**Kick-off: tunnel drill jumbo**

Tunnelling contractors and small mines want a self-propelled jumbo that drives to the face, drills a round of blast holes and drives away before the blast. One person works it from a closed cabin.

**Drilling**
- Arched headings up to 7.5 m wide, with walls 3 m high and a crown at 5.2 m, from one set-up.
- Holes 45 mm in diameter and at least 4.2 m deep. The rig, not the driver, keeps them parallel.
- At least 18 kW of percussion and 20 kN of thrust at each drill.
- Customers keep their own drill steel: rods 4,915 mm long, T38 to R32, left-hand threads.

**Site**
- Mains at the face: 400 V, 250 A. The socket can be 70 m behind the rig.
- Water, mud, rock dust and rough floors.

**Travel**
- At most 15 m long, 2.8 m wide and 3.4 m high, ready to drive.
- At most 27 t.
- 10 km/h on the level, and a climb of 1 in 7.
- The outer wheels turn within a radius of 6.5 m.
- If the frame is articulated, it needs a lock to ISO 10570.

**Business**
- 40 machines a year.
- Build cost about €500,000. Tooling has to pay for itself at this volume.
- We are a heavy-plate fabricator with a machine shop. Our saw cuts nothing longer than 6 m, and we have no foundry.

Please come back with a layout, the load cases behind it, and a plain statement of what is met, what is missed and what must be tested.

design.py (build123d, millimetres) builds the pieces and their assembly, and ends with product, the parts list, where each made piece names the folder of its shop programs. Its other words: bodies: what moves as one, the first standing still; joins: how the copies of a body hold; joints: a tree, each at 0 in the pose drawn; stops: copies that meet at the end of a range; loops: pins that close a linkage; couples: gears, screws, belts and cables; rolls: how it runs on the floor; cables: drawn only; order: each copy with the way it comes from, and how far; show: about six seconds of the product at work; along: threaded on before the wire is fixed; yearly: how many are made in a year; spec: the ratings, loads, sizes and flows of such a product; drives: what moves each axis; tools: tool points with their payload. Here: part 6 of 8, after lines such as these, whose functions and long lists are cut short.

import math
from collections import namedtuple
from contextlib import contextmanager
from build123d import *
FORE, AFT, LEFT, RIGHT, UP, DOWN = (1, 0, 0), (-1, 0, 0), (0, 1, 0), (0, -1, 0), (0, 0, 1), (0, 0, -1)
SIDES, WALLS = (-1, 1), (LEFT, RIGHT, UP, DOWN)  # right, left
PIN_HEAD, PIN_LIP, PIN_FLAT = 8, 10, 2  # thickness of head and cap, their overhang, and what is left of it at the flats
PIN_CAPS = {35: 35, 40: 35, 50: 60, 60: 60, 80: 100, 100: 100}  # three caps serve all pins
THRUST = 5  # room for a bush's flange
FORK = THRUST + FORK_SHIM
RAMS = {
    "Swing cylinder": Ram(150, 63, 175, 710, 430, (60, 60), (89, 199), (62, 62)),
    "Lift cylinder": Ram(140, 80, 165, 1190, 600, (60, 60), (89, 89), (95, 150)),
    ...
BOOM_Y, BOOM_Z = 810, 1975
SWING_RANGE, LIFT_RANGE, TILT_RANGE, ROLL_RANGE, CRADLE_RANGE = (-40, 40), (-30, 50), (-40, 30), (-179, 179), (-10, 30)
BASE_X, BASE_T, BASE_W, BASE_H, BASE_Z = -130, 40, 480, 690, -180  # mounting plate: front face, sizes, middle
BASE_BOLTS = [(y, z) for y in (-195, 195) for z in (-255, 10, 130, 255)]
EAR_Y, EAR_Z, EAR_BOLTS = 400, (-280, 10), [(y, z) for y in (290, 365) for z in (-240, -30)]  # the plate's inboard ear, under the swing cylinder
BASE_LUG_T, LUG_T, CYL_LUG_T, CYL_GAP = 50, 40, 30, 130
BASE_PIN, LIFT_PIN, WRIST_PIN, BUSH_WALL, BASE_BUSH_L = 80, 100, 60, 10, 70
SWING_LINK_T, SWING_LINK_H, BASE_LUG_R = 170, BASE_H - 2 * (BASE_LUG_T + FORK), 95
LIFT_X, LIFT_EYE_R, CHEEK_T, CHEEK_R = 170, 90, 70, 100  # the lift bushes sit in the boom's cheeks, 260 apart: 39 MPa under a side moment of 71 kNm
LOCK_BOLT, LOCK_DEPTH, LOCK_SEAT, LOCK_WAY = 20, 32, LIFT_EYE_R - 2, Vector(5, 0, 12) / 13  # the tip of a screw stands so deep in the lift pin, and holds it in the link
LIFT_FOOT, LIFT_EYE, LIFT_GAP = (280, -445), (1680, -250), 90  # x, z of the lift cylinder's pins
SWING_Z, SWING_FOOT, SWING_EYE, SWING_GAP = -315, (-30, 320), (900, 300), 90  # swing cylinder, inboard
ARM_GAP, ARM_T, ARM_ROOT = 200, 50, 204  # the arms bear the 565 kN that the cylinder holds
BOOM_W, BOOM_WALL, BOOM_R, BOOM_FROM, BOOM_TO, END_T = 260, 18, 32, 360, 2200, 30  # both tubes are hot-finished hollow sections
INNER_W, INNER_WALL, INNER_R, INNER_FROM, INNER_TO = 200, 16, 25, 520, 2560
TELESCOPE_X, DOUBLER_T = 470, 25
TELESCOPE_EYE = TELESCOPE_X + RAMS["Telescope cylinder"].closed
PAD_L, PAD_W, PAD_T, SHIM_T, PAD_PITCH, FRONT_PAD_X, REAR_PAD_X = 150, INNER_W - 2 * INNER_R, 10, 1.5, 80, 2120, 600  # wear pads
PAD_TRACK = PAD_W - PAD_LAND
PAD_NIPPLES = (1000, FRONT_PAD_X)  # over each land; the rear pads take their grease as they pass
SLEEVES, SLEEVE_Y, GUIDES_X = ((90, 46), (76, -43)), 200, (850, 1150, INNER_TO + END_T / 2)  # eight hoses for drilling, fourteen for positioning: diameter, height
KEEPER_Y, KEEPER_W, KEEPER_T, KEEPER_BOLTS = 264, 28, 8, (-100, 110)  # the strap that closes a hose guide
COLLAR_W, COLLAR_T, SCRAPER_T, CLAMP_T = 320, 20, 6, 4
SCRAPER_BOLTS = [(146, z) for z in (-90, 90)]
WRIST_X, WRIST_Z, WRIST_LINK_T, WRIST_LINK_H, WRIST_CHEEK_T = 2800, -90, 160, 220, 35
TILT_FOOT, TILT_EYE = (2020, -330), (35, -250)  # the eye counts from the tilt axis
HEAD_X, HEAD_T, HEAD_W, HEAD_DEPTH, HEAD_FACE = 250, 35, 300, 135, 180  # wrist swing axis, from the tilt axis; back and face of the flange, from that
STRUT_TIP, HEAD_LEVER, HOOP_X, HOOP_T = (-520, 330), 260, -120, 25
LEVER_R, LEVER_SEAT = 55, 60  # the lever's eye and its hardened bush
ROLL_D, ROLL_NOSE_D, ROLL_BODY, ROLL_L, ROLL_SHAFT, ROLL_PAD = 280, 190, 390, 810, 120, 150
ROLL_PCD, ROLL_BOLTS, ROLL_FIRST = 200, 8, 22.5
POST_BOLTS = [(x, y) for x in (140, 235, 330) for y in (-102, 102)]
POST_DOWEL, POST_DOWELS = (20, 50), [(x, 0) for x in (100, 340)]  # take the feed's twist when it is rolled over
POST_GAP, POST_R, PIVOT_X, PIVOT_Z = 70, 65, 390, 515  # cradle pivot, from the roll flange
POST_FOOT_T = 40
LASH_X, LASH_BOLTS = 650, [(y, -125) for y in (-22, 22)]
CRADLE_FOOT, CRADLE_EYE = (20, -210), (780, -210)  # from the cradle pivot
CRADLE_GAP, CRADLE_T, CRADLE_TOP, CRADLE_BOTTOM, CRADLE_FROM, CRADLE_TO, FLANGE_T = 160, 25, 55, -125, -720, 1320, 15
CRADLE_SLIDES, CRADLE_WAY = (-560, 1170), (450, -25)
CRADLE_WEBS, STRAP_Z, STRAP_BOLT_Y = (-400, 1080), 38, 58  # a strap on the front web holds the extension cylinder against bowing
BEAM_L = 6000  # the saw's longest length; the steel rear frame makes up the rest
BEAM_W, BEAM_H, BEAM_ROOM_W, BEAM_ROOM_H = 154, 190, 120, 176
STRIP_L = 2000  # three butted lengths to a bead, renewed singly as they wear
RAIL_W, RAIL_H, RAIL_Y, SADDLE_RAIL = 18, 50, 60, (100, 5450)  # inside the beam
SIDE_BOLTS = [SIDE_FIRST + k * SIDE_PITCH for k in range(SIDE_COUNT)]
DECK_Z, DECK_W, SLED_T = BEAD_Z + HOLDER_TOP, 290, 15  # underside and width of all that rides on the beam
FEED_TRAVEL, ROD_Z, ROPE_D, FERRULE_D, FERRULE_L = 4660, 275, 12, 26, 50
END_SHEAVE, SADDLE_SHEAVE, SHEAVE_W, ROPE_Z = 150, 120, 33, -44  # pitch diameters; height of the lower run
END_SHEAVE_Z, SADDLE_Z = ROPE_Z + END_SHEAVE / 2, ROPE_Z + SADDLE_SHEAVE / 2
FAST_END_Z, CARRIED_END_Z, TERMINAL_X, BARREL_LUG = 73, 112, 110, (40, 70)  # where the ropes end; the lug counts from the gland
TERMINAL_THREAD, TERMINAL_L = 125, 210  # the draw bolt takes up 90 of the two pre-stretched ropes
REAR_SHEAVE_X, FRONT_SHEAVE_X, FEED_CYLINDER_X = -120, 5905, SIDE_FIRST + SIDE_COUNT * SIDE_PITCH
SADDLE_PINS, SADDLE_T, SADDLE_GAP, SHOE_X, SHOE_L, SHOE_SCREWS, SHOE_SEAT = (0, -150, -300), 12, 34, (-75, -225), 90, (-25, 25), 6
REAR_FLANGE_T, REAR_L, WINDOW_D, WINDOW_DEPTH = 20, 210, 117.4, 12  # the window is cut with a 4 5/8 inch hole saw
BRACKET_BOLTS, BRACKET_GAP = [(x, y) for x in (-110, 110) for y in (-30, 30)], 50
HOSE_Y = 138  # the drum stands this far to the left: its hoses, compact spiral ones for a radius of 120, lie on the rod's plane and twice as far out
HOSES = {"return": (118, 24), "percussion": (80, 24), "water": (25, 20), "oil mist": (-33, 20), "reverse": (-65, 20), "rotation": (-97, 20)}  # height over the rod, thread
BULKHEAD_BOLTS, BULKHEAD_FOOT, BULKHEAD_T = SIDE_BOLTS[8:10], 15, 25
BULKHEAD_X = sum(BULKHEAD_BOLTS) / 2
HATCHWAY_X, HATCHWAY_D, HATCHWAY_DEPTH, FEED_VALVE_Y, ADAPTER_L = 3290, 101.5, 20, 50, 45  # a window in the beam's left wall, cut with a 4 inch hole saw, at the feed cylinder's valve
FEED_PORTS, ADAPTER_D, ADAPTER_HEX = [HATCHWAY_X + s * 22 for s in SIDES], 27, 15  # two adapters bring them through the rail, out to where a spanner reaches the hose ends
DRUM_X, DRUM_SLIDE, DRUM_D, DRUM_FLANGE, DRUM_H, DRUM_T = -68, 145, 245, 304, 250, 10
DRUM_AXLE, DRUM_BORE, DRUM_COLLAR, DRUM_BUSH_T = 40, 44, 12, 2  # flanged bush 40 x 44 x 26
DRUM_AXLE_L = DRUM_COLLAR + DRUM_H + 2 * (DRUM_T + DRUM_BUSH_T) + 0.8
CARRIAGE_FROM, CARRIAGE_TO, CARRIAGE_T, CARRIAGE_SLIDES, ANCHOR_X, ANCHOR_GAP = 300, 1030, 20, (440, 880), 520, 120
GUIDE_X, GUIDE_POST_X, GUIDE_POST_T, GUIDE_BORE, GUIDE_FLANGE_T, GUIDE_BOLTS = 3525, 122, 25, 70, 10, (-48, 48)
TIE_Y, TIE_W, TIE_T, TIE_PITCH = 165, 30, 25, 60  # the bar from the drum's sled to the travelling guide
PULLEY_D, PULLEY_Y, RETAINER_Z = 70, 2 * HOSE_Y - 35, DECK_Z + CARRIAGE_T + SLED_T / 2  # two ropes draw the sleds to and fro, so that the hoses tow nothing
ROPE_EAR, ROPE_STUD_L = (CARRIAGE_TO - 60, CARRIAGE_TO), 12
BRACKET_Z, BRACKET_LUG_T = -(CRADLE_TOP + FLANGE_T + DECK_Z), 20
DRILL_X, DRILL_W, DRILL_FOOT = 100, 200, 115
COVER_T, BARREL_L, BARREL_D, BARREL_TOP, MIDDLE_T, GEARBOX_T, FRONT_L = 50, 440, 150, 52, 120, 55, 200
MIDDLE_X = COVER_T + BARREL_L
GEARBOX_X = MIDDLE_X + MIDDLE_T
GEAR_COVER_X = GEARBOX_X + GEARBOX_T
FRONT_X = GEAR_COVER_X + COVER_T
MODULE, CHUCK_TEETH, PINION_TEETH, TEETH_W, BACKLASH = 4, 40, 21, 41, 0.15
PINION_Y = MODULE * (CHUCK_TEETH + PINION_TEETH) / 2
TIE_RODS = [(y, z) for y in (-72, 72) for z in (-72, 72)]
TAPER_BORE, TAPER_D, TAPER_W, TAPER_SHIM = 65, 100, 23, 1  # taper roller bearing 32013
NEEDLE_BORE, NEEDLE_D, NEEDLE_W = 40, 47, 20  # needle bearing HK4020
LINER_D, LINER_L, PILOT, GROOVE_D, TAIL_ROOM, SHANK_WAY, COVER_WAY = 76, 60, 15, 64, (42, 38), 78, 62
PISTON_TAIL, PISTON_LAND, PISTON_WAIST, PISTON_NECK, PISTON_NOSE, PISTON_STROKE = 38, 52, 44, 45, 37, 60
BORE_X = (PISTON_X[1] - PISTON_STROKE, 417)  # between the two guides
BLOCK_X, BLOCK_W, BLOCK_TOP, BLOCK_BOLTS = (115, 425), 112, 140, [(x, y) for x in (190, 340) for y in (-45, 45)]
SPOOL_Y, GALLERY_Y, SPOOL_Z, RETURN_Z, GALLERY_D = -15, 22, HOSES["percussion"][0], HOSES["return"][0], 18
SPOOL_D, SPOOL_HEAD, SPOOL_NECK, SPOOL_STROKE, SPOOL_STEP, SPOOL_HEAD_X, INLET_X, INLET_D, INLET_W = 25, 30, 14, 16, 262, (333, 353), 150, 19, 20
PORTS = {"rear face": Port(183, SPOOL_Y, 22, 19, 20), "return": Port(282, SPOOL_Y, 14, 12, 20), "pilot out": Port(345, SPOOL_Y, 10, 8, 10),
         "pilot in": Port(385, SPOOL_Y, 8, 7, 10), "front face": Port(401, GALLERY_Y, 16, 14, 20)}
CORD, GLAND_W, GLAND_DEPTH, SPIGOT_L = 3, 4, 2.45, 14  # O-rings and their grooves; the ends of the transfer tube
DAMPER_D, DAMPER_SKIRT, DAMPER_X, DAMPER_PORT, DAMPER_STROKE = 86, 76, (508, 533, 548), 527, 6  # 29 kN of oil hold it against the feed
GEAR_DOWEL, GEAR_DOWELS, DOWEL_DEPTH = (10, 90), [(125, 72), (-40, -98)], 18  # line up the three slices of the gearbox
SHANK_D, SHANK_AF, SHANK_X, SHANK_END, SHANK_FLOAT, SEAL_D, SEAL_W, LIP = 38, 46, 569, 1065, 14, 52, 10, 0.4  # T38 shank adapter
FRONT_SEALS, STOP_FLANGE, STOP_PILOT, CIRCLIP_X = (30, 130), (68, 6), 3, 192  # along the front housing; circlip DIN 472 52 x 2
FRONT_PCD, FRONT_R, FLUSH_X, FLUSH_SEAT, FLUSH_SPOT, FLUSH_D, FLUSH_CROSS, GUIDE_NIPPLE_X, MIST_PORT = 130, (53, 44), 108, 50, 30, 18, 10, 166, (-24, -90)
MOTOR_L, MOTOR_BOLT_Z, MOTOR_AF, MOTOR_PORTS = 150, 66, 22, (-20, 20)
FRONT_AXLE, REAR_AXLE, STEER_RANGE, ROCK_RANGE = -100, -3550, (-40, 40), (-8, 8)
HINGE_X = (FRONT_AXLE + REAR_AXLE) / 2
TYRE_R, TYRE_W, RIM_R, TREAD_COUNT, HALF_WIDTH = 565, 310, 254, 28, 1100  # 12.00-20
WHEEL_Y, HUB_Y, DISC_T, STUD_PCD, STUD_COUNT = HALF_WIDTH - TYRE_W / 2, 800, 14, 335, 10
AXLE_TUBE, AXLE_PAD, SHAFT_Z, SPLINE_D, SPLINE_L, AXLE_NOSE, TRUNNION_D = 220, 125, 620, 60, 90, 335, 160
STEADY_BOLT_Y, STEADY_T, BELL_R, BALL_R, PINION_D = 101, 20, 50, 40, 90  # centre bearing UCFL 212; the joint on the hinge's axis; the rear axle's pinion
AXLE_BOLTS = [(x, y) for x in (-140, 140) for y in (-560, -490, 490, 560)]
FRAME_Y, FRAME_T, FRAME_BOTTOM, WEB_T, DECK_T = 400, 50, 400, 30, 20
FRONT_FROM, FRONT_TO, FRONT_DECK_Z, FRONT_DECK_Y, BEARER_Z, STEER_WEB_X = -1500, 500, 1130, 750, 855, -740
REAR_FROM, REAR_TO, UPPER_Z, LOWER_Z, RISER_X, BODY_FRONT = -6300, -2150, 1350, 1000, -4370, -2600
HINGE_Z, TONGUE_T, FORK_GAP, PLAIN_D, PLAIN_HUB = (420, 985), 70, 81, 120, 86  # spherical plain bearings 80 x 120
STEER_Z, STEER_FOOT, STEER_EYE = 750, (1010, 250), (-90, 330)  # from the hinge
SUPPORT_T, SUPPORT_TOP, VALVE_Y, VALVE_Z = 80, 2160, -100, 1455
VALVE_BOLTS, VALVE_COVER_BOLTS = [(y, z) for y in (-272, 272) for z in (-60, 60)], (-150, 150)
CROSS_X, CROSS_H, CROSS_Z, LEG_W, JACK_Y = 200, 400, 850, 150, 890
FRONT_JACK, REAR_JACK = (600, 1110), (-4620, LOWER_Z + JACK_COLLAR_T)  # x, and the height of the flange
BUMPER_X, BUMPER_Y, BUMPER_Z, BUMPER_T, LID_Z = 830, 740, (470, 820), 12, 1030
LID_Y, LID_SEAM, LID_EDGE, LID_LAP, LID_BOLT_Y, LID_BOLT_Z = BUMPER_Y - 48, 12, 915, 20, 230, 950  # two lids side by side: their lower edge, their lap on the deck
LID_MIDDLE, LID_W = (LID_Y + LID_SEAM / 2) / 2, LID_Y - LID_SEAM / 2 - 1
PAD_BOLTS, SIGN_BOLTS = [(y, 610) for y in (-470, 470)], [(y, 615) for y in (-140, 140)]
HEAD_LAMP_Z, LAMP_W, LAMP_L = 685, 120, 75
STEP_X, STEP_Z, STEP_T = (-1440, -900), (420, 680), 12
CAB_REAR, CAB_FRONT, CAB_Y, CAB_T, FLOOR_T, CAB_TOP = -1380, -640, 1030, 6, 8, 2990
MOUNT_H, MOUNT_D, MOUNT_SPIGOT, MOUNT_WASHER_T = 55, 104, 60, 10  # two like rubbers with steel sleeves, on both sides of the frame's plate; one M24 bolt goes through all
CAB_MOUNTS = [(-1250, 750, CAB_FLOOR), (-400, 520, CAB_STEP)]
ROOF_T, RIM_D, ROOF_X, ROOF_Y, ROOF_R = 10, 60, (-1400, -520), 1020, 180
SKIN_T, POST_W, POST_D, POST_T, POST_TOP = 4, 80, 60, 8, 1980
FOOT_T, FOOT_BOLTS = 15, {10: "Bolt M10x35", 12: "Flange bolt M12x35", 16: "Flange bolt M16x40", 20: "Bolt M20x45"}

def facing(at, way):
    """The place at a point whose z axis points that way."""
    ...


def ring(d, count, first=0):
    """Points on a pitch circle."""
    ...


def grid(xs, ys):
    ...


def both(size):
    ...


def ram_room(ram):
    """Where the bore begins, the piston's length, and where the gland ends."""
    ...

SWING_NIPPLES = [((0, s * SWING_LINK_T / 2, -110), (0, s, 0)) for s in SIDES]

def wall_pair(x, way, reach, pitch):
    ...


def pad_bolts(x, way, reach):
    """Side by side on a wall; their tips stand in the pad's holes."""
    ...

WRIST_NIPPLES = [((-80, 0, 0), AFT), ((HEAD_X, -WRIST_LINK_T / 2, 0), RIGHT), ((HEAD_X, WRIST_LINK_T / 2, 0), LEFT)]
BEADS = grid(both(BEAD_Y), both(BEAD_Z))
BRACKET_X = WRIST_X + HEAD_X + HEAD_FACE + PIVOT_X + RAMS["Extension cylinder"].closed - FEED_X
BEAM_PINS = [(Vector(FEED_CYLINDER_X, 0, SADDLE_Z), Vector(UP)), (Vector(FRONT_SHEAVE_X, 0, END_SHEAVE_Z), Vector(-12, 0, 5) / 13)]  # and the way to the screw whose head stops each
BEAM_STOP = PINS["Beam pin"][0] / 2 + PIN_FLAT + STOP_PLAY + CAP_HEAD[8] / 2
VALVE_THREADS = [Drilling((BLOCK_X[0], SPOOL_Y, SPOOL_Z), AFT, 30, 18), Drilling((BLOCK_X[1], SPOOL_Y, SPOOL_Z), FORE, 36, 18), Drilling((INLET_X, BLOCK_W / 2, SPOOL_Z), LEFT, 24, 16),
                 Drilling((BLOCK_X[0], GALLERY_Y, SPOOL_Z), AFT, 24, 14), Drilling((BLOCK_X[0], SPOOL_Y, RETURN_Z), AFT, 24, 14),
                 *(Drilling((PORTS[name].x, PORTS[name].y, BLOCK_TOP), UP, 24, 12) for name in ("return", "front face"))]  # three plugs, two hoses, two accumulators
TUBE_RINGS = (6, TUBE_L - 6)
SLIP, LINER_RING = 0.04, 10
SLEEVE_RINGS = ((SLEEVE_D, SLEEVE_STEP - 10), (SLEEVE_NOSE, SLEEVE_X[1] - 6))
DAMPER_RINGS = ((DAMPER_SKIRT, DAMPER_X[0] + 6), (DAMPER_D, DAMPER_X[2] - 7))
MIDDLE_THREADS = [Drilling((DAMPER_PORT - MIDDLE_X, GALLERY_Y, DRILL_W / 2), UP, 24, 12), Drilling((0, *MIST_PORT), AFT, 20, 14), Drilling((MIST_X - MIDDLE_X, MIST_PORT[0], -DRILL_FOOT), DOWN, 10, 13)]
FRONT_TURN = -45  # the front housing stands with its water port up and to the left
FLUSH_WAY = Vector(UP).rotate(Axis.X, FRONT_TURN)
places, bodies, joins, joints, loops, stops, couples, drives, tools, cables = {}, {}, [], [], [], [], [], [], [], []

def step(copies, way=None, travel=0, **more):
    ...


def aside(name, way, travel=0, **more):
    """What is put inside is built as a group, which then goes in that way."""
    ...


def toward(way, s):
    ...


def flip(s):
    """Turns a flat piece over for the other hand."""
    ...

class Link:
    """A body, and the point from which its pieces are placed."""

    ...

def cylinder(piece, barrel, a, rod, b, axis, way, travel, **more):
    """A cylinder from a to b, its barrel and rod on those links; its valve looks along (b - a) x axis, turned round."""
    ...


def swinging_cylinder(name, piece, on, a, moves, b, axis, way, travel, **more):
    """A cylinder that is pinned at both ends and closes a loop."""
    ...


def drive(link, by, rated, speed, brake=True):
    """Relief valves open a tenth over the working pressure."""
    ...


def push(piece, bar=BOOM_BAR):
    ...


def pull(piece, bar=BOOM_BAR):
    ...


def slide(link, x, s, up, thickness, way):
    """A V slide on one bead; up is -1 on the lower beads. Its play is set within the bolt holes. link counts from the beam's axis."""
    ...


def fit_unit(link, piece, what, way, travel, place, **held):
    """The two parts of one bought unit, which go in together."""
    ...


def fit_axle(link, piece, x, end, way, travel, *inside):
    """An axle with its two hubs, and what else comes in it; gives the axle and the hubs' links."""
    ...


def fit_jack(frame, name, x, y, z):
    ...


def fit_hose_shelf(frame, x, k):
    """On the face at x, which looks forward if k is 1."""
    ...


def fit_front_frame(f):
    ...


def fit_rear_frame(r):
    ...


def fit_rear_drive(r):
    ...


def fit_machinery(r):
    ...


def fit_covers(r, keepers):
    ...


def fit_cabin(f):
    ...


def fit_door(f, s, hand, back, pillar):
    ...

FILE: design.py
def fit_carrier():
    f = Link("front frame")
    steering = f.child("steering", "hinge", (HINGE_X, 0, HINGE_Z[0]), UP, STEER_RANGE)
    r = Link(steering.name)
    tongues, heels = fit_front_frame(f)
    for z, tongue in zip(HINGE_Z, tongues):
        step([f.add("Plain bearing outer", (HINGE_X, 0, z), press=[tongue]), r.add("Plain bearing inner", (HINGE_X, 0, z))], UP, 100)
        for k in SIDES:
            r.put("Thrust washer", facing((HINGE_X, 0, z + k * (FORK_GAP / 2 - THRUST)), (0, 0, k)), (0, 0, k), 20)
    _, hubs = fit_axle(f, "Front axle", FRONT_AXLE, "front", DOWN, 600)
    f.bolts("Bolt M24x80", UP, [(FRONT_AXLE + x, y, TYRE_R + AXLE_PAD + LUG_T) for x, y in AXLE_BOLTS], [-560, 0, 0], [0, 0, -900])
    step([f.add("Front shaft", (HINGE_X, 0, SHAFT_Z)), r.add("Centre shaft", (HINGE_X, 0, SHAFT_Z), (90, 180, 0))], AFT, 1700)
    f.bolts("Bolt M20x45", AFT, [(FRONT_FROM - STEADY_T, y, SHAFT_Z) for y in both(STEADY_BOLT_Y)])
    rams = []
    for s, hand, heel in zip(SIDES, ("right", "left"), heels):
        foot, tip = ((HINGE_X + x, s * y, STEER_Z) for x, y in (STEER_FOOT, STEER_EYE))
        rams.append(swinging_cylinder(f"{hand} steering", "Steering cylinder", f, foot, r, tip, (0, 0, s), tuple(Vector(tip) - Vector(foot)), 1200))
        f.pin(*heel)
    with aside("rear frame", AFT, 1100):
        seats, keepers = fit_rear_frame(r)
        hubs += fit_rear_drive(r)
    for seat in seats:
        r.pin(*seat)
    fit_hose_shelf(f, STEER_WEB_X + WEB_T, 1)
    fit_hose_shelf(r, REAR_TO, -1)
    drive(steering, rams[0], (push("Steering cylinder") + pull("Steering cylinder")) * 0.19, 15, False)
    for s, hand in zip(SIDES, ("right", "left")):
        fit_jack(f, f"front {hand} jack", FRONT_JACK[0], s * JACK_Y, FRONT_JACK[1])
        fit_jack(r, f"rear {hand} jack", REAR_JACK[0], s * JACK_Y, REAR_JACK[1])
        fit_unit(f, "Work lamp", "Lamp lens", FORE, 30, facing((FRONT_JACK[0] + LEG_W / 2 + DOUBLER_T, s * JACK_Y, HEAD_LAMP_Z), FORE))
    f.put("Bumper pad", (BUMPER_X, 0, 0), FORE)
    f.put("Number plate", (BUMPER_X + ROOF_T, 0, 0), FORE)
    f.bolts("Flange bolt M8x25", FORE, [(BUMPER_X + ROOF_T, y, z) for y, z in PAD_BOLTS] + [(BUMPER_X + ROOF_T + 2, y, z) for y, z in SIGN_BOLTS])
    for s in SIDES:
        f.put("Bumper lid", (0, s * LID_MIDDLE, 0), FORE, 400)
        f.bolts("Flange bolt M8x25", FORE, [(BUMPER_X, s * LID_MIDDLE + y, LID_BOLT_Z) for y in both(LID_BOLT_Y)])
    valves = f.moved(BASE_X - BASE_T, VALVE_Y, VALVE_Z)
    valves.put("Valve bank", way=FORE)
    valves.bolts("Flange bolt M12x35", FORE, [(FOOT_T, y, z) for y, z in VALVE_BOLTS])
    valves.put("Valve cover", way=FORE)
    valves.bolts("Screw M8x16", FORE, [(120 + SKIN_T, y, 0) for y in VALVE_COVER_BOLTS])
    fit_machinery(r)
    fit_covers(r, keepers)

    mounts = [(x, s * y, z) for x, y, z in CAB_MOUNTS for s in SIDES]
    step([f.add("Cab mount", (x, y, z - MOUNT_H)) for x, y, z in mounts], UP, 100)
    with aside("cabin", UP, 2300):
        back, pillars = fit_cabin(f)
    under = 2 * MOUNT_H + DECK_T + MOUNT_WASHER_T
    step([f.add("Cab mount", facing((x, y, z - MOUNT_H - DECK_T), DOWN)) for x, y, z in mounts], DOWN, 50)
    step([f.add("Mount washer", (x, y, z - under)) for x, y, z in mounts], DOWN, 50)
    f.bolts("Bolt M24x200", DOWN, [(x, y, z - under) for x, y, z in mounts])
    for s, hand, pillar in zip(SIDES, ("right", "left"), pillars):
        for x, y, z in CAB_MOUNTS:
            step([f.add("Nut M24", (x, s * y, z + FLOOR_T + MOUNT_WASHER_T))], path=[[0, 0, 45], [sum(STEP_X) / 2 - x, 0, 0], [0, s * 900, 0]])
        fit_door(f, s, hand, back, pillar)
    tyres = []
    for hub, s in zip(hubs, SIDES * 2):
        out = (0, s, 0)
        tyres.append([hub.name, fit_unit(hub, "Tyre", "Wheel rim", out, 400, facing((0, 0, 0), out))[0]])
        hub.bolts("Bolt M20x45", out, [(x, s * DISC_T, s * -z) for x, z in ring(STUD_PCD, STUD_COUNT)])
    return f, r, tyres


def fit_boom_base(base, s, hand):
    """Base plate, swing link and swing cylinder; outboard is s."""
    inboard, (foot, tip) = (0, -s, 0), ((x, -s * y, SWING_Z) for x, y in (SWING_FOOT, SWING_EYE))
    with aside(f"{hand} boom base", FORE, 600):
        plate = base.put("Boom base", (BASE_X - BASE_T / 2, 0, BASE_Z), turn=(0, 0, 90 + 90 * s))
        lugs = [base.put("Base lug", (0, 0, BASE_Z + k * (BASE_H - BASE_LUG_T) / 2), FORE, weld=[plate]) for k in SIDES]
        pivot = base.seat("Swing pin", (0, 0, BASE_Z), UP, AFT, lugs[1])
        lugs = [base.put("Swing cylinder lug", (0, 0, SWING_Z + k * (SWING_GAP + CYL_LUG_T) / 2), FORE, turn=flip(-s), weld=[plate]) for k in SIDES]
        heel = base.seat("Swing foot pin", foot, UP, (-3, 4 * s, 0), lugs[1])
    base.bolts("Bolt M24x80", FORE, [(BASE_X, -s * y, BASE_Z + z) for y, z in BASE_BOLTS + EAR_BOLTS])
    swing = base.child(f"{hand} swing", "hinge", (0, 0, 0), UP, SWING_RANGE)
    with aside(f"{hand} swing link", FORE, 600):
        link = swing.put("Swing link")
        lugs = [swing.put("Lift foot", (0, k * (LIFT_GAP + LUG_T) / 2, 0), FORE, weld=[link]) for k in SIDES]
        lift_foot = swing.seat("Lift cylinder pin", (LIFT_FOOT[0], 0, LIFT_FOOT[1]), (0, s, 0), AFT, lugs[s > 0])
        arms = [swing.put("Swing arm", (0, 0, SWING_Z + k * (ARM_GAP + ARM_T) / 2), inboard, turn=flip(-s), weld=[link]) for k in SIDES]
        joins.append([arms[0], lugs[s < 0], "weld"])
        eye = swing.seat("Swing arm pin", tip, UP, AFT, arms[1])
        swing.bushes("Base bush", (0, 0, BASE_Z), UP, SWING_LINK_H, link)
        for point, way in SWING_NIPPLES:
            swing.nipple(point, way)
    base.shims(BASE_PIN, (0, 0, BASE_Z), UP, SWING_LINK_H / 2 + THRUST, (0, s, 0))
    base.pin(*pivot)
    pair = swinging_cylinder(f"{hand} swing", "Swing cylinder", base, base.at(foot), swing, swing.at(tip), (0, 0, -s), inboard, 250)
    base.pin(*heel, [0, 0, -150], [2000, 0, 0])
    swing.pin(*eye)
    drive(swing, pair, pull("Swing cylinder") * 0.24, 8)  # each torque at the least lever arm, in metres
    return swing, lift_foot


def fit_hose_guide(link, place, way, on):
    link.put("Hose guide", place, way, weld=[on])
    link.put("Hose keeper", place, way, 50)
    link.bolts("Flange bolt M8x25", tuple(place.x_axis.direction), [(place * Pos(STEP_T / 2 + KEEPER_T, KEEPER_Y, z)).position for z in KEEPER_BOLTS])

def fit_tubes(swing, lift_foot, s, hand):
    """The outer tube with its lift cylinder, and the inner tube that slides in it."""
    out, inboard = (0, s, 0), (0, -s, 0)
    lift = swing.child(f"{hand} lift", "hinge", (LIFT_X, 0, 0), RIGHT, LIFT_RANGE)
    boom, tip, fork, cheeks = lift.moved(-LIFT_X, 0, 0), (LIFT_EYE[0], 0, LIFT_EYE[1]), SWING_LINK_T / 2 + FORK, []
    with aside(f"{hand} outer tube", FORE, 600):
        tube = boom.put("Outer tube", (BOOM_FROM, 0, 0))
        end = boom.put("Boom end", (BOOM_FROM, 0, 0), AFT, weld=[tube])
        boom.put("Boom collar", (BOOM_TO, 0, 0), FORE, weld=[tube])
        for k in SIDES:
            cheeks.append(lift.put("Boom cheek", (0, k * (fork + CHEEK_T / 2), 0), AFT, weld=[end]))
            doubler = boom.put("Rear doubler", (TELESCOPE_X, k * (BOOM_W + DOUBLER_T) / 2, 0), (0, k, 0), weld=[tube])
            boom.put("Front doubler", (1250, k * (BOOM_W + FLANGE_T) / 2, 0), (0, k, 0), weld=[tube])
            lug = boom.put("Lift lug", (LIFT_EYE[0], k * (LIFT_GAP + LUG_T) / 2, LIFT_EYE[1]), DOWN, weld=[tube])
            if k == s:
                heel = boom.seat("Telescope pin", (TELESCOPE_X, 0, 0), out, FORE, doubler)
                eye = boom.seat("Lift cylinder pin", tip, out, UP, lug)
        for x in GUIDES_X[:2]:
            fit_hose_guide(boom, Pos(x, 0, 0) * Rot(0, 0, 90 - 90 * s) * Rot(90, 0, 0), UP, tube)
        for k, cheek in zip(SIDES, cheeks):
            lift.put("Lift bush", Plane((0, k * fork, 0), AFT, (0, -k, 0)).location, (0, -k, 0), CHEEK_T + 5, press=[cheek])
            lift.nipple((-CHEEK_R, k * (fork + CHEEK_T / 2), 0), AFT)
        for x, way in grid(PAD_NIPPLES, WALLS):
            for point in wall_pair(x, way, BOOM_W / 2, PAD_TRACK):
                boom.nipple(point, way)
    swing.shims(LIFT_PIN, (LIFT_X, 0, 0), LEFT, SWING_LINK_T / 2, UP)
    swing.pin("Lift pin", (LIFT_X, 0, 0), out, LOCK_WAY)
    swing.bolts("Screw M20x70", tuple(LOCK_WAY), [Vector(LIFT_X, 0, 0) + LOCK_WAY * LOCK_SEAT])
    pair = swinging_cylinder(f"{hand} lift", "Lift cylinder", boom, boom.at(tip), swing, swing.at(lift_foot[1]), LEFT, DOWN, 200)  # its valve lies sheltered under the boom
    swing.pin(*lift_foot)
    boom.pin(*eye)
    drive(lift, pair, push("Lift cylinder") * 0.35, 6)

    stroke = RAMS["Telescope cylinder"].stroke
    inner = boom.child(f"{hand} telescope", "slide", (0, 0, 0), FORE, (0, stroke))
    with aside(f"{hand} inner tube", FORE, BOOM_TO - BOOM_FROM):
        tube = inner.put("Inner tube", (INNER_FROM, 0, 0))
        end = inner.put("Wrist plate", (INNER_TO, 0, 0), FORE, weld=[tube])
        for k in SIDES:
            cheek = inner.put("Wrist cheek", (WRIST_X, k * (WRIST_LINK_T / 2 + FORK + WRIST_CHEEK_T / 2), WRIST_Z), FORE, weld=[end])
            patch = inner.put("Pin boss", (TELESCOPE_EYE, k * (INNER_W + DOUBLER_T) / 2, 0), (0, k, 0), weld=[tube])
            lug = inner.put("Tilt foot", (TILT_FOOT[0], k * (CYL_GAP + CYL_LUG_T) / 2, TILT_FOOT[1]), DOWN, weld=[tube, end])
            if k == s:
                eye, tilt_foot = inner.seat("Rod eye pin", (TELESCOPE_EYE, 0, 0), out, FORE, patch), inner.seat("Cylinder pin", (TILT_FOOT[0], 0, TILT_FOOT[1]), out, (4, 0, 3), lug)
            else:
                pivot = inner.seat("Tilt pin", (WRIST_X, 0, WRIST_Z), inboard, AFT, cheek)
        fit_hose_guide(inner, Pos(GUIDES_X[2], 0, 0) * Rot(0, 0, 90 + 90 * s), inboard, end)
        pair = cylinder("Telescope cylinder", boom.name, boom.at(TELESCOPE_X, 0, 0), inner.name, inner.at(TELESCOPE_EYE, 0, 0), RIGHT, AFT, INNER_TO - INNER_FROM)
        inner.pin(*eye)
        for way in WALLS:
            pegs = [inner.add("Bolt M12x25", facing(point, toward(way, -1))) for point in pad_bolts(REAR_PAD_X, way, INNER_W / 2 - INNER_WALL)]
            step(pegs, path=[list(toward(way, -26)), [INNER_FROM - REAR_PAD_X - 15, 0, 0]])  # they go in between the wall and the cylinder
            for piece, reach in (("Pad shim", INNER_W / 2), ("Wear pad", INNER_W / 2 + SHIM_T)):
                inner.put(piece, facing(Vector(way) * reach + (REAR_PAD_X, 0, 0), way), way, 30)
        for way in WALLS:  # the front pads are laid round the tube, and enter the mouth with it
            for piece, reach in (("Wear pad", BOOM_W / 2 - BOOM_WALL - SHIM_T), ("Pad shim", BOOM_W / 2 - BOOM_WALL)):
                boom.put(piece, facing(Vector(way) * reach + (FRONT_PAD_X, 0, 0), toward(way, -1)), way, 30)
    boom.pin(*heel)
    for way in WALLS:
        past_nipples = [list(toward(way, 10)), list(toward(UP, BOOM_W))] if way == inboard else []
        boom.bolts("Flange bolt M12x25", way, pad_bolts(FRONT_PAD_X, way, BOOM_W / 2), *past_nipples)
    for k in SIDES:
        boom.put("Scraper", (BOOM_TO, 0, 0), (0, k, 0), 200, flip(k))
        boom.put("Scraper clamp", (BOOM_TO + SCRAPER_T, 0, 0), (0, k, 0), 200, flip(k))
        boom.bolts("Flange bolt M8x25", FORE, [(BOOM_TO + SCRAPER_T + CLAMP_T, k * y, z) for y, z in SCRAPER_BOLTS])
    stops.extend({"joint": inner.name, "at": end, "between": pair} for end in (0, stroke))
    drive(inner, pair, pull("Telescope cylinder"), 150)
    return inner, pivot, tilt_foot


def fit_wrist(inner, pivot, tilt_foot, s, hand):
    """Tilt, swing and roll."""
    out = (0, s, 0)
    tilt = inner.child(f"{hand} wrist tilt", "hinge", (WRIST_X, 0, WRIST_Z), RIGHT, TILT_RANGE)
    with aside(f"{hand} wrist link", FORE, 900):
        link = tilt.put("Wrist link")
        levers = [tilt.put("Tilt lever", (0, k * (WRIST_LINK_T + CYL_LUG_T) / 2, 0), (0, k, 0), weld=[link]) for k in SIDES]
        eye = tilt.seat("Tilt lever pin", (TILT_EYE[0], 0, TILT_EYE[1]), out, UP, levers[s > 0])
        struts = [tilt.put("Wrist strut", (0, 0, k * (CYL_GAP + CYL_LUG_T) / 2), out, turn=flip(s), weld=[link]) for k in SIDES]
        tilt.put("Wrist hoop", (HOOP_X, 0, 0), out, turn=flip(s), weld=struts)
        heel = tilt.seat("Cylinder pin", (STRUT_TIP[0], s * STRUT_TIP[1], 0), UP, FORE, struts[1])
        tilt.bushes("Wrist bush", (0, 0, 0), LEFT, WRIST_LINK_T, link)
        tilt.bushes("Wrist bush", (HEAD_X, 0, 0), UP, WRIST_LINK_H, link)
        for point, way in WRIST_NIPPLES:
            tilt.nipple(point, way)
    inner.shims(WRIST_PIN, (WRIST_X, 0, WRIST_Z), LEFT, WRIST_LINK_T / 2 + THRUST, UP)
    inner.pin(*pivot)
    pair = swinging_cylinder(f"{hand} tilt", "Tilt cylinder", inner, inner.at(tilt_foot[1]), tilt, tilt.at(eye[1]), LEFT, DOWN, 200)
    inner.pin(*tilt_foot)
    tilt.pin(*eye)
    drive(tilt, pair, push("Tilt cylinder") * 0.205, 6)

    head = tilt.child(f"{hand} wrist swing", "hinge", (HEAD_X, 0, 0), UP, SWING_RANGE)
    roll = head.child(f"{hand} roll", "hinge", (HEAD_FACE, 0, 0), FORE, ROLL_RANGE)
    with aside(f"{hand} head", FORE, 600):
        flange = head.put("Head flange", (HEAD_FACE, 0, 0))
        lever = head.put("Head lever", way=out, turn=flip(s), weld=[flange])
        plates = [head.put("Head plate", (0, 0, k * (WRIST_LINK_H / 2 + FORK + HEAD_T / 2)), AFT, weld=[flange]) for k in SIDES]
        pivot = head.seat("Head pin", (0, 0, 0), UP, FORE, plates[1])
        head.put("Lever bush", (0, s * HEAD_LEVER, -LUG_T / 2), UP, 60, (0, 0, 90 - 90 * s), press=[lever])
        head.nipple((0, s * (HEAD_LEVER + LEVER_R), 0), out)
        actuator = [head.add("Roll shaft", (HEAD_FACE, 0, 0)), roll.add("Roll housing")]
        step(actuator, FORE, 100)
        head.bolts("Screw M20x70", AFT, [(HEAD_DEPTH, y, z) for y, z in ring(ROLL_PCD, ROLL_BOLTS, ROLL_FIRST)])
    head.shims(WRIST_PIN, (0, 0, 0), UP, WRIST_LINK_H / 2 + THRUST, (0, -s, 0))
    head.pin(*pivot)
    tip = (0, s * HEAD_LEVER, 0)
    pair = swinging_cylinder(f"{hand} wrist", "Wrist cylinder", tilt, tilt.at(heel[1]), head, head.at(tip), (0, 0, s), tuple(Vector(tilt.at(heel[1])) - Vector(head.at(tip))), 900)
    tilt.pin(*heel)
    Link(f"{hand} wrist rod", head.origin).pin("Clevis pin", tip, UP, FORE)
    drive(head, pair, pull("Wrist cylinder") * 0.16, 8)
    drive(roll, actuator, 18600, 20)
    step([roll.add("Post dowel", (x, y, ROLL_PAD - POST_DOWEL[1] / 2), press=[actuator[1]]) for x, y in POST_DOWELS], UP, 40)
    roll.put("Lashing eye", (LASH_X, 0, 0), FORE, 50)
    roll.bolts("Flange bolt M12x35", FORE, [(LASH_X + FLANGE_T, y, z) for y, z in LASH_BOLTS])
    return roll


def fit_cradle(roll, s, hand):
    """The post on the roll actuator, and the cradle that tilts on it. Gives the cradle and the extension cylinder."""
    out, (foot, tip) = (0, s, 0), ((x, 0, z) for x, z in (CRADLE_FOOT, CRADLE_EYE))
    post = roll.moved(PIVOT_X, 0, PIVOT_Z)
    with aside(f"{hand} post", UP, 300):
        plate = roll.put("Post foot", (0, 0, ROLL_PAD))
        core = post.put("Post core", way=UP, weld=[plate])
        cheeks = [post.put("Post cheek", (0, k * (POST_GAP + LUG_T) / 2, 0), UP, weld=[plate, core]) for k in SIDES]
        heel = post.seat("Cradle cylinder pin", foot, out, AFT, cheeks[s > 0])
        for k, cheek in zip(SIDES, cheeks):
            post.put("Cradle bush", facing((0, k * (POST_GAP / 2 + LUG_T), 0), (0, k, 0)), (0, k, 0), 60, press=[cheek])
            post.nipple((POST_R, k * (POST_GAP + LUG_T) / 2, 0), FORE)
    roll.bolts("Screw M20x70", UP, [(x, y, ROLL_PAD + POST_FOOT_T) for x, y in POST_BOLTS])
    cradle = post.child(f"{hand} cradle tilt", "hinge", (0, 0, 0), RIGHT, CRADLE_RANGE)
    pair = swinging_cylinder(f"{hand} cradle", "Cradle cylinder", post, post.at(foot), cradle, cradle.at(tip), LEFT, FORE, 300)
    post.pin(*heel)
    with aside(f"{hand} cradle", UP, 400):
        floors = [cradle.put("Cradle floor", (850, 0, CRADLE_BOTTOM))]
        webs = [cradle.put("Cradle web", (CRADLE_WEBS[1], 0, 0), UP, weld=floors)]
        sides = [cradle.put("Cradle side", (0, k * (CRADLE_GAP + CRADLE_T) / 2, 0), (0, k, 0), weld=floors + webs) for k in SIDES]
        cradle.put("Cradle web", (CRADLE_WEBS[0], 0, 0), UP, weld=sides)
        for k, side in zip(SIDES, sides):
            cradle.put("Cradle flange", (0, 0, CRADLE_TOP + FLANGE_T / 2), UP, turn=flip(k), weld=[side])
            cradle.put("Cradle doubler", (0, k * (CRADLE_GAP / 2 + CRADLE_T + STEP_T / 2), 0), (0, k, 0), weld=[side])
            lug = cradle.put("Cradle lug", (CRADLE_EYE[0], k * (POST_GAP + LUG_T) / 2, CRADLE_EYE[1]), DOWN, weld=floors)
            if k == s:
                pivot, eye = cradle.seat("Cradle pin", (0, 0, 0), out, AFT, side), cradle.seat("Cradle cylinder pin", tip, out, UP, lug)
        for x, k in grid(CRADLE_SLIDES, SIDES):
            slide(cradle.moved(0, 0, CRADLE_TOP + FLANGE_T + DECK_Z), x, k, -1, FLANGE_T, UP)
    ram = RAMS["Extension cylinder"]
    extension = cylinder("Extension cylinder", cradle.name, cradle.at(0, 0, 0), f"{hand} extension", cradle.at(ram.closed, 0, 0), LEFT, UP, 300)
    cradle.pin(*pivot, [0, -s * 200, 0], [0, 0, 900])
    cradle.pin(*eye)
    cradle.put("Cylinder strap", (CRADLE_WEBS[1], 0, STRAP_Z), UP, 50)
    cradle.bolts("Bolt M10x35", UP, [(CRADLE_WEBS[1], y, STRAP_Z + FLANGE_T) for y in both(STRAP_BOLT_Y)])
    drive(cradle, pair, pull("Cradle cylinder") * 0.195, 6)
    return cradle, extension


def fit_boom(carrier, s, hand):
    swing = fit_boom_base(carrier.moved(0, s * BOOM_Y, BOOM_Z), s, hand)
    return fit_cradle(fit_wrist(*fit_tubes(*swing, s, hand), s, hand), s, hand)


def along(x, y=0, z=0, way=FORE):
    """The place of a round piece whose axis lies along the drill."""
    return Plane((x, y, z), x_dir=LEFT, z_dir=way).location


def o_rings(link, bore, cord, *places):
    step([link.add(f"O-ring {bore}x{cord}", place) for place in places], in_place="opened")


def fit_hose_end(link, thread, point, way):
    link.put(f"{'Large' if thread > 20 else 'Small'} hose end", facing(point, way), way, 20)


def fit_gears(drill, spindle, hand):
    """The rotation gears, built on the middle housing."""
    gears = GEARBOX_X + GEARBOX_T / 2
    pinion = drill.child(f"{hand} pinion", "hinge", (0, PINION_Y, 0), FORE)
    middle = drill.put("Middle housing", (MIDDLE_X, 0, 0))
    drill.put("Needle bearing", along(GEARBOX_X - NEEDLE_W, PINION_Y), FORE, 30, press=[middle])
    drill.put("Mist plug", facing(Vector(MIDDLE_THREADS[2].at) + (MIDDLE_X, 0, 1), DOWN), DOWN, 20)
    step([drill.add("Gearbox dowel", along(GEARBOX_X - DOWEL_DEPTH, y, z), press=[middle]) for y, z in GEAR_DOWELS], FORE, 30)
    spindle.put("Thrust rollers", (DAMPER_X[2], 0, 0), FORE, 70)
    spindle.put("Rotation bush", way=FORE, travel=60)
    drill.put("Gear housing", (GEARBOX_X, 0, 0), FORE, 100)
    with aside(f"{hand} chuck", FORE, 120):
        chuck = spindle.put("Chuck", along(gears))
        cups = []
        for k in SIDES:
            place = along(gears + k * (GEARBOX_T / 2 + TAPER_W), way=(-k, 0, 0))
            cups.append(drill.add("Taper cup", place, press=[middle] if k < 0 else []))
            step([spindle.add("Taper cone", place, press=[chuck]), cups[-1]], (k, 0, 0), 40)
    gear = pinion.put("Pinion", along(gears), FORE, 180)
    with aside(f"{hand} gear cover", FORE, 60):
        cover = drill.put("Gear cover", (GEAR_COVER_X, 0, 0))
        drill.put("Bearing shim", along(GEAR_COVER_X + TAPER_W), AFT, 30)
        drill.put("Needle bearing", along(GEAR_COVER_X, PINION_Y), AFT, 30, press=[cover])
    joins.append([cups[1], cover, "press"])
    motor = [drill.add("Orbital motor", (MIDDLE_X, PINION_Y, 0)), pinion.add("Orbital shaft", along(MIDDLE_X))]
    step(motor, AFT, 80)
    drill.bolts("Flange bolt M12x35", AFT, [(MIDDLE_X - 16, PINION_Y, z) for z in both(MOTOR_BOLT_Z)])
    for point in [(MIDDLE_X, *MIST_PORT), *((MIDDLE_X - MOTOR_L, PINION_Y, z) for z in MOTOR_PORTS)]:
        fit_hose_end(drill, 20, point, AFT)
    couples.append({"follows": pinion.name, "drive": spindle.name, "ratio": -CHUCK_TEETH / PINION_TEETH, "between": [gear, chuck]})
    drive(spindle, motor, 620, 1560, False)


def fit_valve(drill, hand):
    """The valve block with its spool, plugs and accumulators. Its oil moves the spool."""
    spool = drill.child(f"{hand} spool", "slide", (0, SPOOL_Y, SPOOL_Z), FORE, (-SPOOL_STROKE, 0), holds_by="load")
    drill.put("Valve block")
    stem = spool.put("Spool", way=FORE)
    plugs = [drill.put(piece, facing(at, way), way, 30) for piece, (at, way, _, _) in zip(("Rear plug", "Front plug", "Side plug"), VALVE_THREADS)]
    stops.extend({"joint": spool.name, "at": end, "between": [stem, plug]} for end, plug in zip((-SPOOL_STROKE, 0), plugs))
    for at, way, thread, _ in VALVE_THREADS[3:5]:
        fit_hose_end(drill, thread, at, way)
    for at, way, _, _ in VALVE_THREADS[5:]:
        drill.put("Accumulator", facing(at, way), way, 20)
    with aside(f"{hand} transfer tube", FORE, 30):
        tube = drill.moved(BLOCK_X[1] - SPIGOT_L, GALLERY_Y, SPOOL_Z)
        tube.put("Transfer tube")
        o_rings(tube, 14.7, 2, *map(along, TUBE_RINGS))


def fit_percussion(drill, hand):
    """Damper, cylinder and piston, from the middle housing backward. Four side rods draw the whole drill together."""
    piston = drill.child(f"{hand} percussion", "slide", (0, 0, 0), FORE, (-PISTON_STROKE, 0))
    backward, liner_ring = (0, 0, 180), LINER_D - 5
    with aside(f"{hand} damper sleeve", AFT, 80):
        drill.put("Damper sleeve")
        for d, x in SLEEVE_RINGS:
            o_rings(drill, d - 5, CORD, along(x))
        with aside(f"{hand} damper", FORE, 60):
            drill.put("Damper piston")
            for seal, (_, x) in zip(("Skirt seal", "Collar seal"), DAMPER_RINGS):
                step([drill.add(seal, (x, 0, 0))], in_place="opened")

    def fit_guide(end, x, k):
        turn = backward if k < 0 else (0, 0, 0)
        with aside(f"{hand} {end.lower()} piston guide", (k, 0, 0), 140):
            guide = drill.put(f"{end} piston guide", (x, 0, 0), turn=turn)
            o_rings(drill, liner_ring, CORD, along(x + k * LINER_RING))
            drill.put(f"{end} piston seal", Location((x + k * LINER_L, 0, 0), turn) * Rot(backward), (k, 0, 0), 30)
        joins.append([guide, barrel, "press"])
        return guide
    with aside(f"{hand} drill cylinder", AFT, 420):
        barrel = drill.put("Drill cylinder")
        fit_guide("Front", BORE_X[1], 1)
        for port in PORTS.values():
            drill.put(f"O-ring {port.ring}x{CORD}", (port.x, port.y, BARREL_TOP + GLAND_DEPTH / 2), UP, 20)
        with aside(f"{hand} valve block", UP, 100):
            fit_valve(drill, hand)
        drill.bolts("Screw M10x100", UP, [(x, y, BLOCK_TOP) for x, y in BLOCK_BOLTS])
    striker = piston.put("Impact piston", way=AFT, travel=560)
    guide = fit_guide("Rear", BORE_X[0], -1)
    drill.put("Seal retainer", (COVER_T - PILOT + 0.2, 0, 0), AFT, 100)
    drill.put("Back cover", way=AFT, travel=50)
    drill.put("Breather", facing((0, 0, 0), AFT), AFT, 20)
    step([drill.add("Side rod", facing((-22, y, z), AFT)) for y, z in TIE_RODS], AFT, 750)
    step([drill.add("Nut M16", facing((0, y, z), AFT)) for y, z in TIE_RODS], AFT, 30)
    drill.put("Accumulator", (DAMPER_PORT, GALLERY_Y, DRILL_W / 2), UP, 20)
    stops.append({"joint": piston.name, "at": -PISTON_STROKE, "between": [striker, guide]})
    drive(piston, [barrel, striker], math.pi / 40 * (PISTON_NECK**2 - PISTON_TAIL**2) * 225, 10800, False)
    return striker


def fit_drill(carriage, hand):
    drill = carriage.moved(DRILL_X, 0, ROD_Z)
    spindle, head = drill.child(f"{hand} rotation", "hinge", (0, 0, 0), FORE), drill.moved(FRONT_X, 0, 0)
    fit_gears(drill, spindle, hand)
    striker = fit_percussion(drill, hand)
    stops.append({"joint": f"{hand} percussion", "at": 0, "between": [striker, spindle.put("Shank", along(SHANK_X), FORE, 160)]})
    with aside(f"{hand} front housing", FORE, 360):
        front = head.put("Front housing", turn=(FRONT_TURN, 0, 0))
        head.put("Cup seal", (FRONT_SEALS[0] - SEAL_W - 0.5, 0, 0), AFT, 40)
        head.put("Stop ring", way=AFT, travel=40)
        head.put("Cup seal", (FRONT_SEALS[1] + SEAL_W + 0.5, 0, 0), FORE, 100, (0, 0, 180))
        head.put("Shank guide", (FRONT_SEALS[1] + SEAL_W + 0.5, 0, 0), FORE, 100, press=[front])
        head.put("Circlip", along(CIRCLIP_X), FORE, 20, snap=[front])
    head.bolts("Screw M12x45", FORE, [(20, y, z) for y, z in ring(FRONT_PCD, 4)])
    fit_hose_end(head, 20, FLUSH_WAY * FLUSH_SEAT + (FLUSH_X, 0, 0), tuple(FLUSH_WAY))
    head.nipple(FLUSH_WAY * FRONT_R[1] + (GUIDE_NIPPLE_X, 0, 0), tuple(FLUSH_WAY))
    return spindle


def fit_sheave(link, name, piece, point, way, travel, **more):
    """A bushed sheave on a hinge of its own."""
    wheel = link.child(name, "hinge", point, LEFT)
    with aside(name, way, travel, **more):
        wheel.put("Sheave bush", facing((0, 0, 0), LEFT), LEFT, 50, press=[wheel.put(piece, facing((0, 0, 0), LEFT))])
    return wheel


def fit_beam(feed, s, hand):
    """The beam with what is bolted to it. Gives the seat of the extension cylinder's pin."""
    feed.put("Feed beam")
    for y, z in BEADS:
        for x in range(0, BEAM_L, STRIP_L):
            feed.put("Guide strip", (x + STRIP_L / 2, y, z), FORE, BEAM_L - x + 50, (-45 if y > 0 else 135, 0, 0))
    for k in SIDES:
        feed.put("Saddle rail", (0, k * RAIL_Y, 0), AFT, SADDLE_RAIL[1] + 50)
        feed.bolts("Flange bolt M16x25", (0, k, 0), [(x, k * BEAM_W / 2, 0) for x in SIDE_BOLTS if k < 0 or x not in BULKHEAD_BOLTS])
    with aside(f"{hand} hose bulkhead", LEFT, 300):
        foot = feed.put("Bulkhead foot", (BULKHEAD_X, 0, 0))
        feed.put("Hose bulkhead", (BULKHEAD_X, 0, 0), LEFT, weld=[foot])
        for (z, thread), k in grid(HOSES.values(), SIDES):
            fit_hose_end(feed, thread, (BULKHEAD_X + k * BULKHEAD_T / 2, 2 * HOSE_Y, ROD_Z + z), (k, 0, 0))
        for k in SIDES:
            feed.put("Rope stud", facing((BULKHEAD_X + k * BULKHEAD_T / 2, 2 * HOSE_Y, RETAINER_Z), (k, 0, 0)), (k, 0, 0), 20)
    feed.bolts("Flange bolt M16x40", LEFT, [(x, BEAM_W / 2 + BULKHEAD_FOOT, 0) for x in BULKHEAD_BOLTS])
    feed.put("Nut plate", (BRACKET_X, 0, -BEAM_ROOM_H / 2), FORE, 1100)
    with aside(f"{hand} feed bracket", DOWN, 100):
        plate = feed.put("Bracket plate", (BRACKET_X, 0, -BEAM_H / 2))
        lugs = [feed.put("Bracket lug", (BRACKET_X, k * (BRACKET_GAP + BRACKET_LUG_T) / 2, BRACKET_Z), DOWN, weld=[plate]) for k in SIDES]
        seat = feed.seat("Bracket pin", (BRACKET_X, 0, BRACKET_Z), (0, s, 0), UP, lugs[s > 0])
    feed.bolts("Flange bolt M12x35", DOWN, [(BRACKET_X + x, y, -BEAM_H / 2 - SLED_T) for x, y in BRACKET_BOLTS])
    return seat


def fit_feed_drive(feed, saddle, s, hand):
    """The cylinder pushes two sheaves backward inside the beam; the ropes take the carriage forward twice as far."""
    out, back = (0, s, 0), SADDLE_GAP / 2 + SADDLE_T
    with aside(f"{hand} feed cylinder", FORE, 3500):
        pair = cylinder("Feed cylinder", feed.name, feed.at(FEED_CYLINDER_X, 0, SADDLE_Z), saddle.name, saddle.at(0, 0, 0), RIGHT, None, 0)
        feed.put("Rope ferrule", facing((BARREL_END_X, 0, FAST_END_Z), FORE), UP, 40)
        with aside(f"{hand} saddle plate", out, 50):
            plate = saddle.put("Saddle plate", (0, s * (SADDLE_GAP + SADDLE_T) / 2, 0))
            seats = [saddle.seat("Saddle pin", (x, 0, 0), out, UP, plate) for x in SADDLE_PINS]
        saddle.put("Saddle plate", (0, -s * (SADDLE_GAP + SADDLE_T) / 2, 0), (0, -s, 0), 50)
        saddle.pin(*seats[0])
        for seat, rope in zip(seats[1:], ("pull", "return")):
            fit_sheave(saddle, f"{hand} {rope} sheave", "Saddle sheave", seat[1], UP, 150)
            saddle.pin(*seat)
        for x, k in grid(SHOE_X, SIDES):
            saddle.put("Saddle shoe", (x, k * back, -SADDLE_Z), (0, k, 0), 50, flip(k))
            saddle.bolts("Screw M8x16", (0, k, 0), [(x + dx, k * (back + SHOE_SEAT), -SADDLE_Z) for dx in SHOE_SCREWS])
    fit_sheave(feed, f"{hand} front sheave", "End sheave", (FRONT_SHEAVE_X, 0, END_SHEAVE_Z), None, 0, path=[[0, 0, -30], [250, 0, 0]])
    for k in SIDES:
        feed.put("Sheave spacer", facing((FRONT_SHEAVE_X, k * SADDLE_GAP / 2, END_SHEAVE_Z), (0, k, 0)), FORE, 150)
    for pin, root in BEAM_PINS:
        feed.pin("Beam pin", pin, out, root)
        feed.bolts("Screw M8x16", out, [pin + root * BEAM_STOP + (0, s * BEAM_W / 2, 0)])
    step([feed.add("Port adapter", facing((x, FEED_VALVE_Y, 0), LEFT)) for x in FEED_PORTS], LEFT, 60)
    for x in FEED_PORTS:
        fit_hose_end(feed, 20, (x, FEED_VALVE_Y + ADAPTER_L, 0), LEFT)
    return pair


def fit_rod_guide(link, x, way):
    link.put("Rod guide", Plane((x, 0, ROD_Z), UP, way).location, way, 50)
    link.bolts("Flange bolt M8x25", way, [(x + way[0] * GUIDE_FLANGE_T, 0, ROD_Z + z) for z in GUIDE_BOLTS])


def fit_sleds(sled, hand):
    """The hose drum and the travelling rod guide, which are tied together and go half as fast as the drill."""
    foot, guide = DECK_Z + SLED_T, sled.moved(GUIDE_X, 0, 0)
    with aside(f"{hand} hose drum", AFT, 400):
        sled.put("Drum sled", (0, 0, DECK_Z))
        for k in SIDES:
            slide(sled, DRUM_SLIDE, k, 1, SLED_T, DOWN)
        axle = sled.moved(DRUM_X, HOSE_Y, foot)
        axle.put("Drum axle", way=UP, travel=50)
        axle.bolts("Flange bolt M12x35", DOWN, [(0, 0, -SLED_T)])
        drum = axle.child(f"{hand} drum", "hinge", (0, 0, DRUM_COLLAR + DRUM_BUSH_T + DRUM_T + DRUM_H / 2), UP)
        with aside(f"{hand} drum", UP, 300):
            tube = drum.put("Drum tube", (0, 0, -DRUM_H / 2))
            flanges = [drum.put("Drum flange", facing((0, 0, k * DRUM_H / 2), (0, 0, k)), (0, 0, k), weld=[tube]) for k in SIDES]
            for k, flange in zip(SIDES, flanges):
                drum.put("Drum bush", facing((0, 0, k * (DRUM_H / 2 + DRUM_T)), (0, 0, k)), (0, 0, k), 40, press=[flange])
        axle.put(f"Pin cap {PIN_CAPS[DRUM_AXLE]}", (0, 0, DRUM_AXLE_L), UP, 20)
        axle.bolts("Flange bolt M12x35", UP, [(0, 0, DRUM_AXLE_L + PIN_HEAD)])
    with aside(f"{hand} rod guide", FORE, 2600):
        plate = guide.put("Guide sled", (0, 0, DECK_Z))
        guide.put("Guide post", (GUIDE_POST_X, 0, ROD_Z), UP, weld=[plate])
        fit_rod_guide(guide, GUIDE_POST_X - GUIDE_POST_T / 2, AFT)
        for k in SIDES:
            slide(guide, 0, k, 1, SLED_T, DOWN)
    for name, x in (("drum pulley", DRUM_SLIDE), ("pulley", GUIDE_X)):
        pulley = sled.child(f"{hand} {name}", "hinge", (x, PULLEY_Y, foot), UP)
        step([sled.add("Pulley stud", (x, PULLEY_Y, foot)), pulley.add("Pulley")], UP, 30)
    sled.put("Tie bar", (0, TIE_Y, DECK_Z), FORE, BEAM_L)
    sled.bolts("Bolt M10x35", DOWN, [(x + dx, TIE_Y, DECK_Z - TIE_T) for x in (DRUM_SLIDE, GUIDE_X) for dx in both(TIE_PITCH / 2)])


def fit_feed_tail(feed, s, hand):
    out = (0, s, 0)
    with aside(f"{hand} feed tail", AFT, TERMINAL_X + TERMINAL_L + 50):
        flange = feed.put("Rear flange")
        cheeks = [feed.put("Rear cheek", (0, k * (BEAM_W - SLED_T) / 2, 0), AFT, weld=[flange]) for k in SIDES]
        feed.put("Rear guard", (-REAR_L, 0, 0), AFT, weld=cheeks)
        seat = feed.seat("Beam pin", (REAR_SHEAVE_X, 0, END_SHEAVE_Z), out, DOWN, cheeks[s > 0])
        feed.bolts("Flange bolt M16x160", AFT, [(-REAR_FLANGE_T, 0, FAST_END_Z)], [0, 0, 200])  # draws against the ropes; the terminal's insert locks it
        feed.put("Nut M16", facing((0.5, 0, FAST_END_Z), FORE), FORE, 150)  # a collar, which keeps the bolt when the ropes are off
        feed.put("Rope terminal", facing((TERMINAL_X, 0, FAST_END_Z), FORE), FORE, 50)
        fit_sheave(feed, f"{hand} rear sheave", "End sheave", (REAR_SHEAVE_X, 0, END_SHEAVE_Z), UP, 200)
        for k in SIDES:
            feed.put("Sheave spacer", facing((REAR_SHEAVE_X, k * SADDLE_GAP / 2, END_SHEAVE_Z), (0, k, 0)), UP, 200)
        feed.pin(*seat)
    step([feed.add("Screw M12x45", facing((-REAR_FLANGE_T, y, z), AFT)) for y, z in BEADS], AFT, REAR_L + 60)


BARREL_END_X = FEED_CYLINDER_X - ram_room(RAMS["Feed cylinder"])[2] + BARREL_LUG[1]

def lay_ropes(feed, saddle, carriage, sled):
    """Pull rope and return rope of the carriage, and the two thin ropes by which it draws the sleds at half its speed."""
    wrap = lambda link, x, z, r, way: [[link.name, link.at(x + way * r * math.sin(a), 0, z + r * math.cos(a)), [way * math.cos(a), 0, -math.sin(a)]] for a in (0, math.pi / 2, math.pi)]
    back = lambda points: [[name, at, [-v for v in way]] for name, at, way in points[::-1]]
    for way, start, inner, end in ((1, BARREL_END_X, SADDLE_PINS[1], FRONT_SHEAVE_X), (-1, TERMINAL_X + TERMINAL_L, SADDLE_PINS[2], REAR_SHEAVE_X)):
        cables.append({"d": ROPE_D, "finish": "steel", "through": [
            [feed.name, feed.at(start, 0, FAST_END_Z), [-way, 0, 0]], *wrap(saddle, inner, 0, SADDLE_SHEAVE / 2, -way),
            *back(wrap(feed, end, END_SHEAVE_Z, END_SHEAVE / 2, way)), [carriage.name, carriage.at(ANCHOR_X + way * ANCHOR_GAP / 2, 0, CARRIED_END_Z), [-way, 0, 0]]]})
    r, z = PULLEY_D / 2, RETAINER_Z
    for k, ear, x in zip(SIDES, ROPE_EAR, (DRUM_SLIDE, GUIDE_X)):
        cables.append({"d": 5, "finish": "steel", "through": [
            [carriage.name, carriage.at(ear + k * 50, PULLEY_Y - r, z), [k, 0, 0]], [sled.name, sled.at(x, PULLEY_Y - r, z), [k, 0, 0]], [sled.name, sled.at(x + k * r, PULLEY_Y, z), list(LEFT)],
            [sled.name, sled.at(x, PULLEY_Y + r, z), [-k, 0, 0]], [feed.name, feed.at(BULKHEAD_X + k * (BULKHEAD_T / 2 + 50), PULLEY_Y + r, z), [-k, 0, 0]]]})
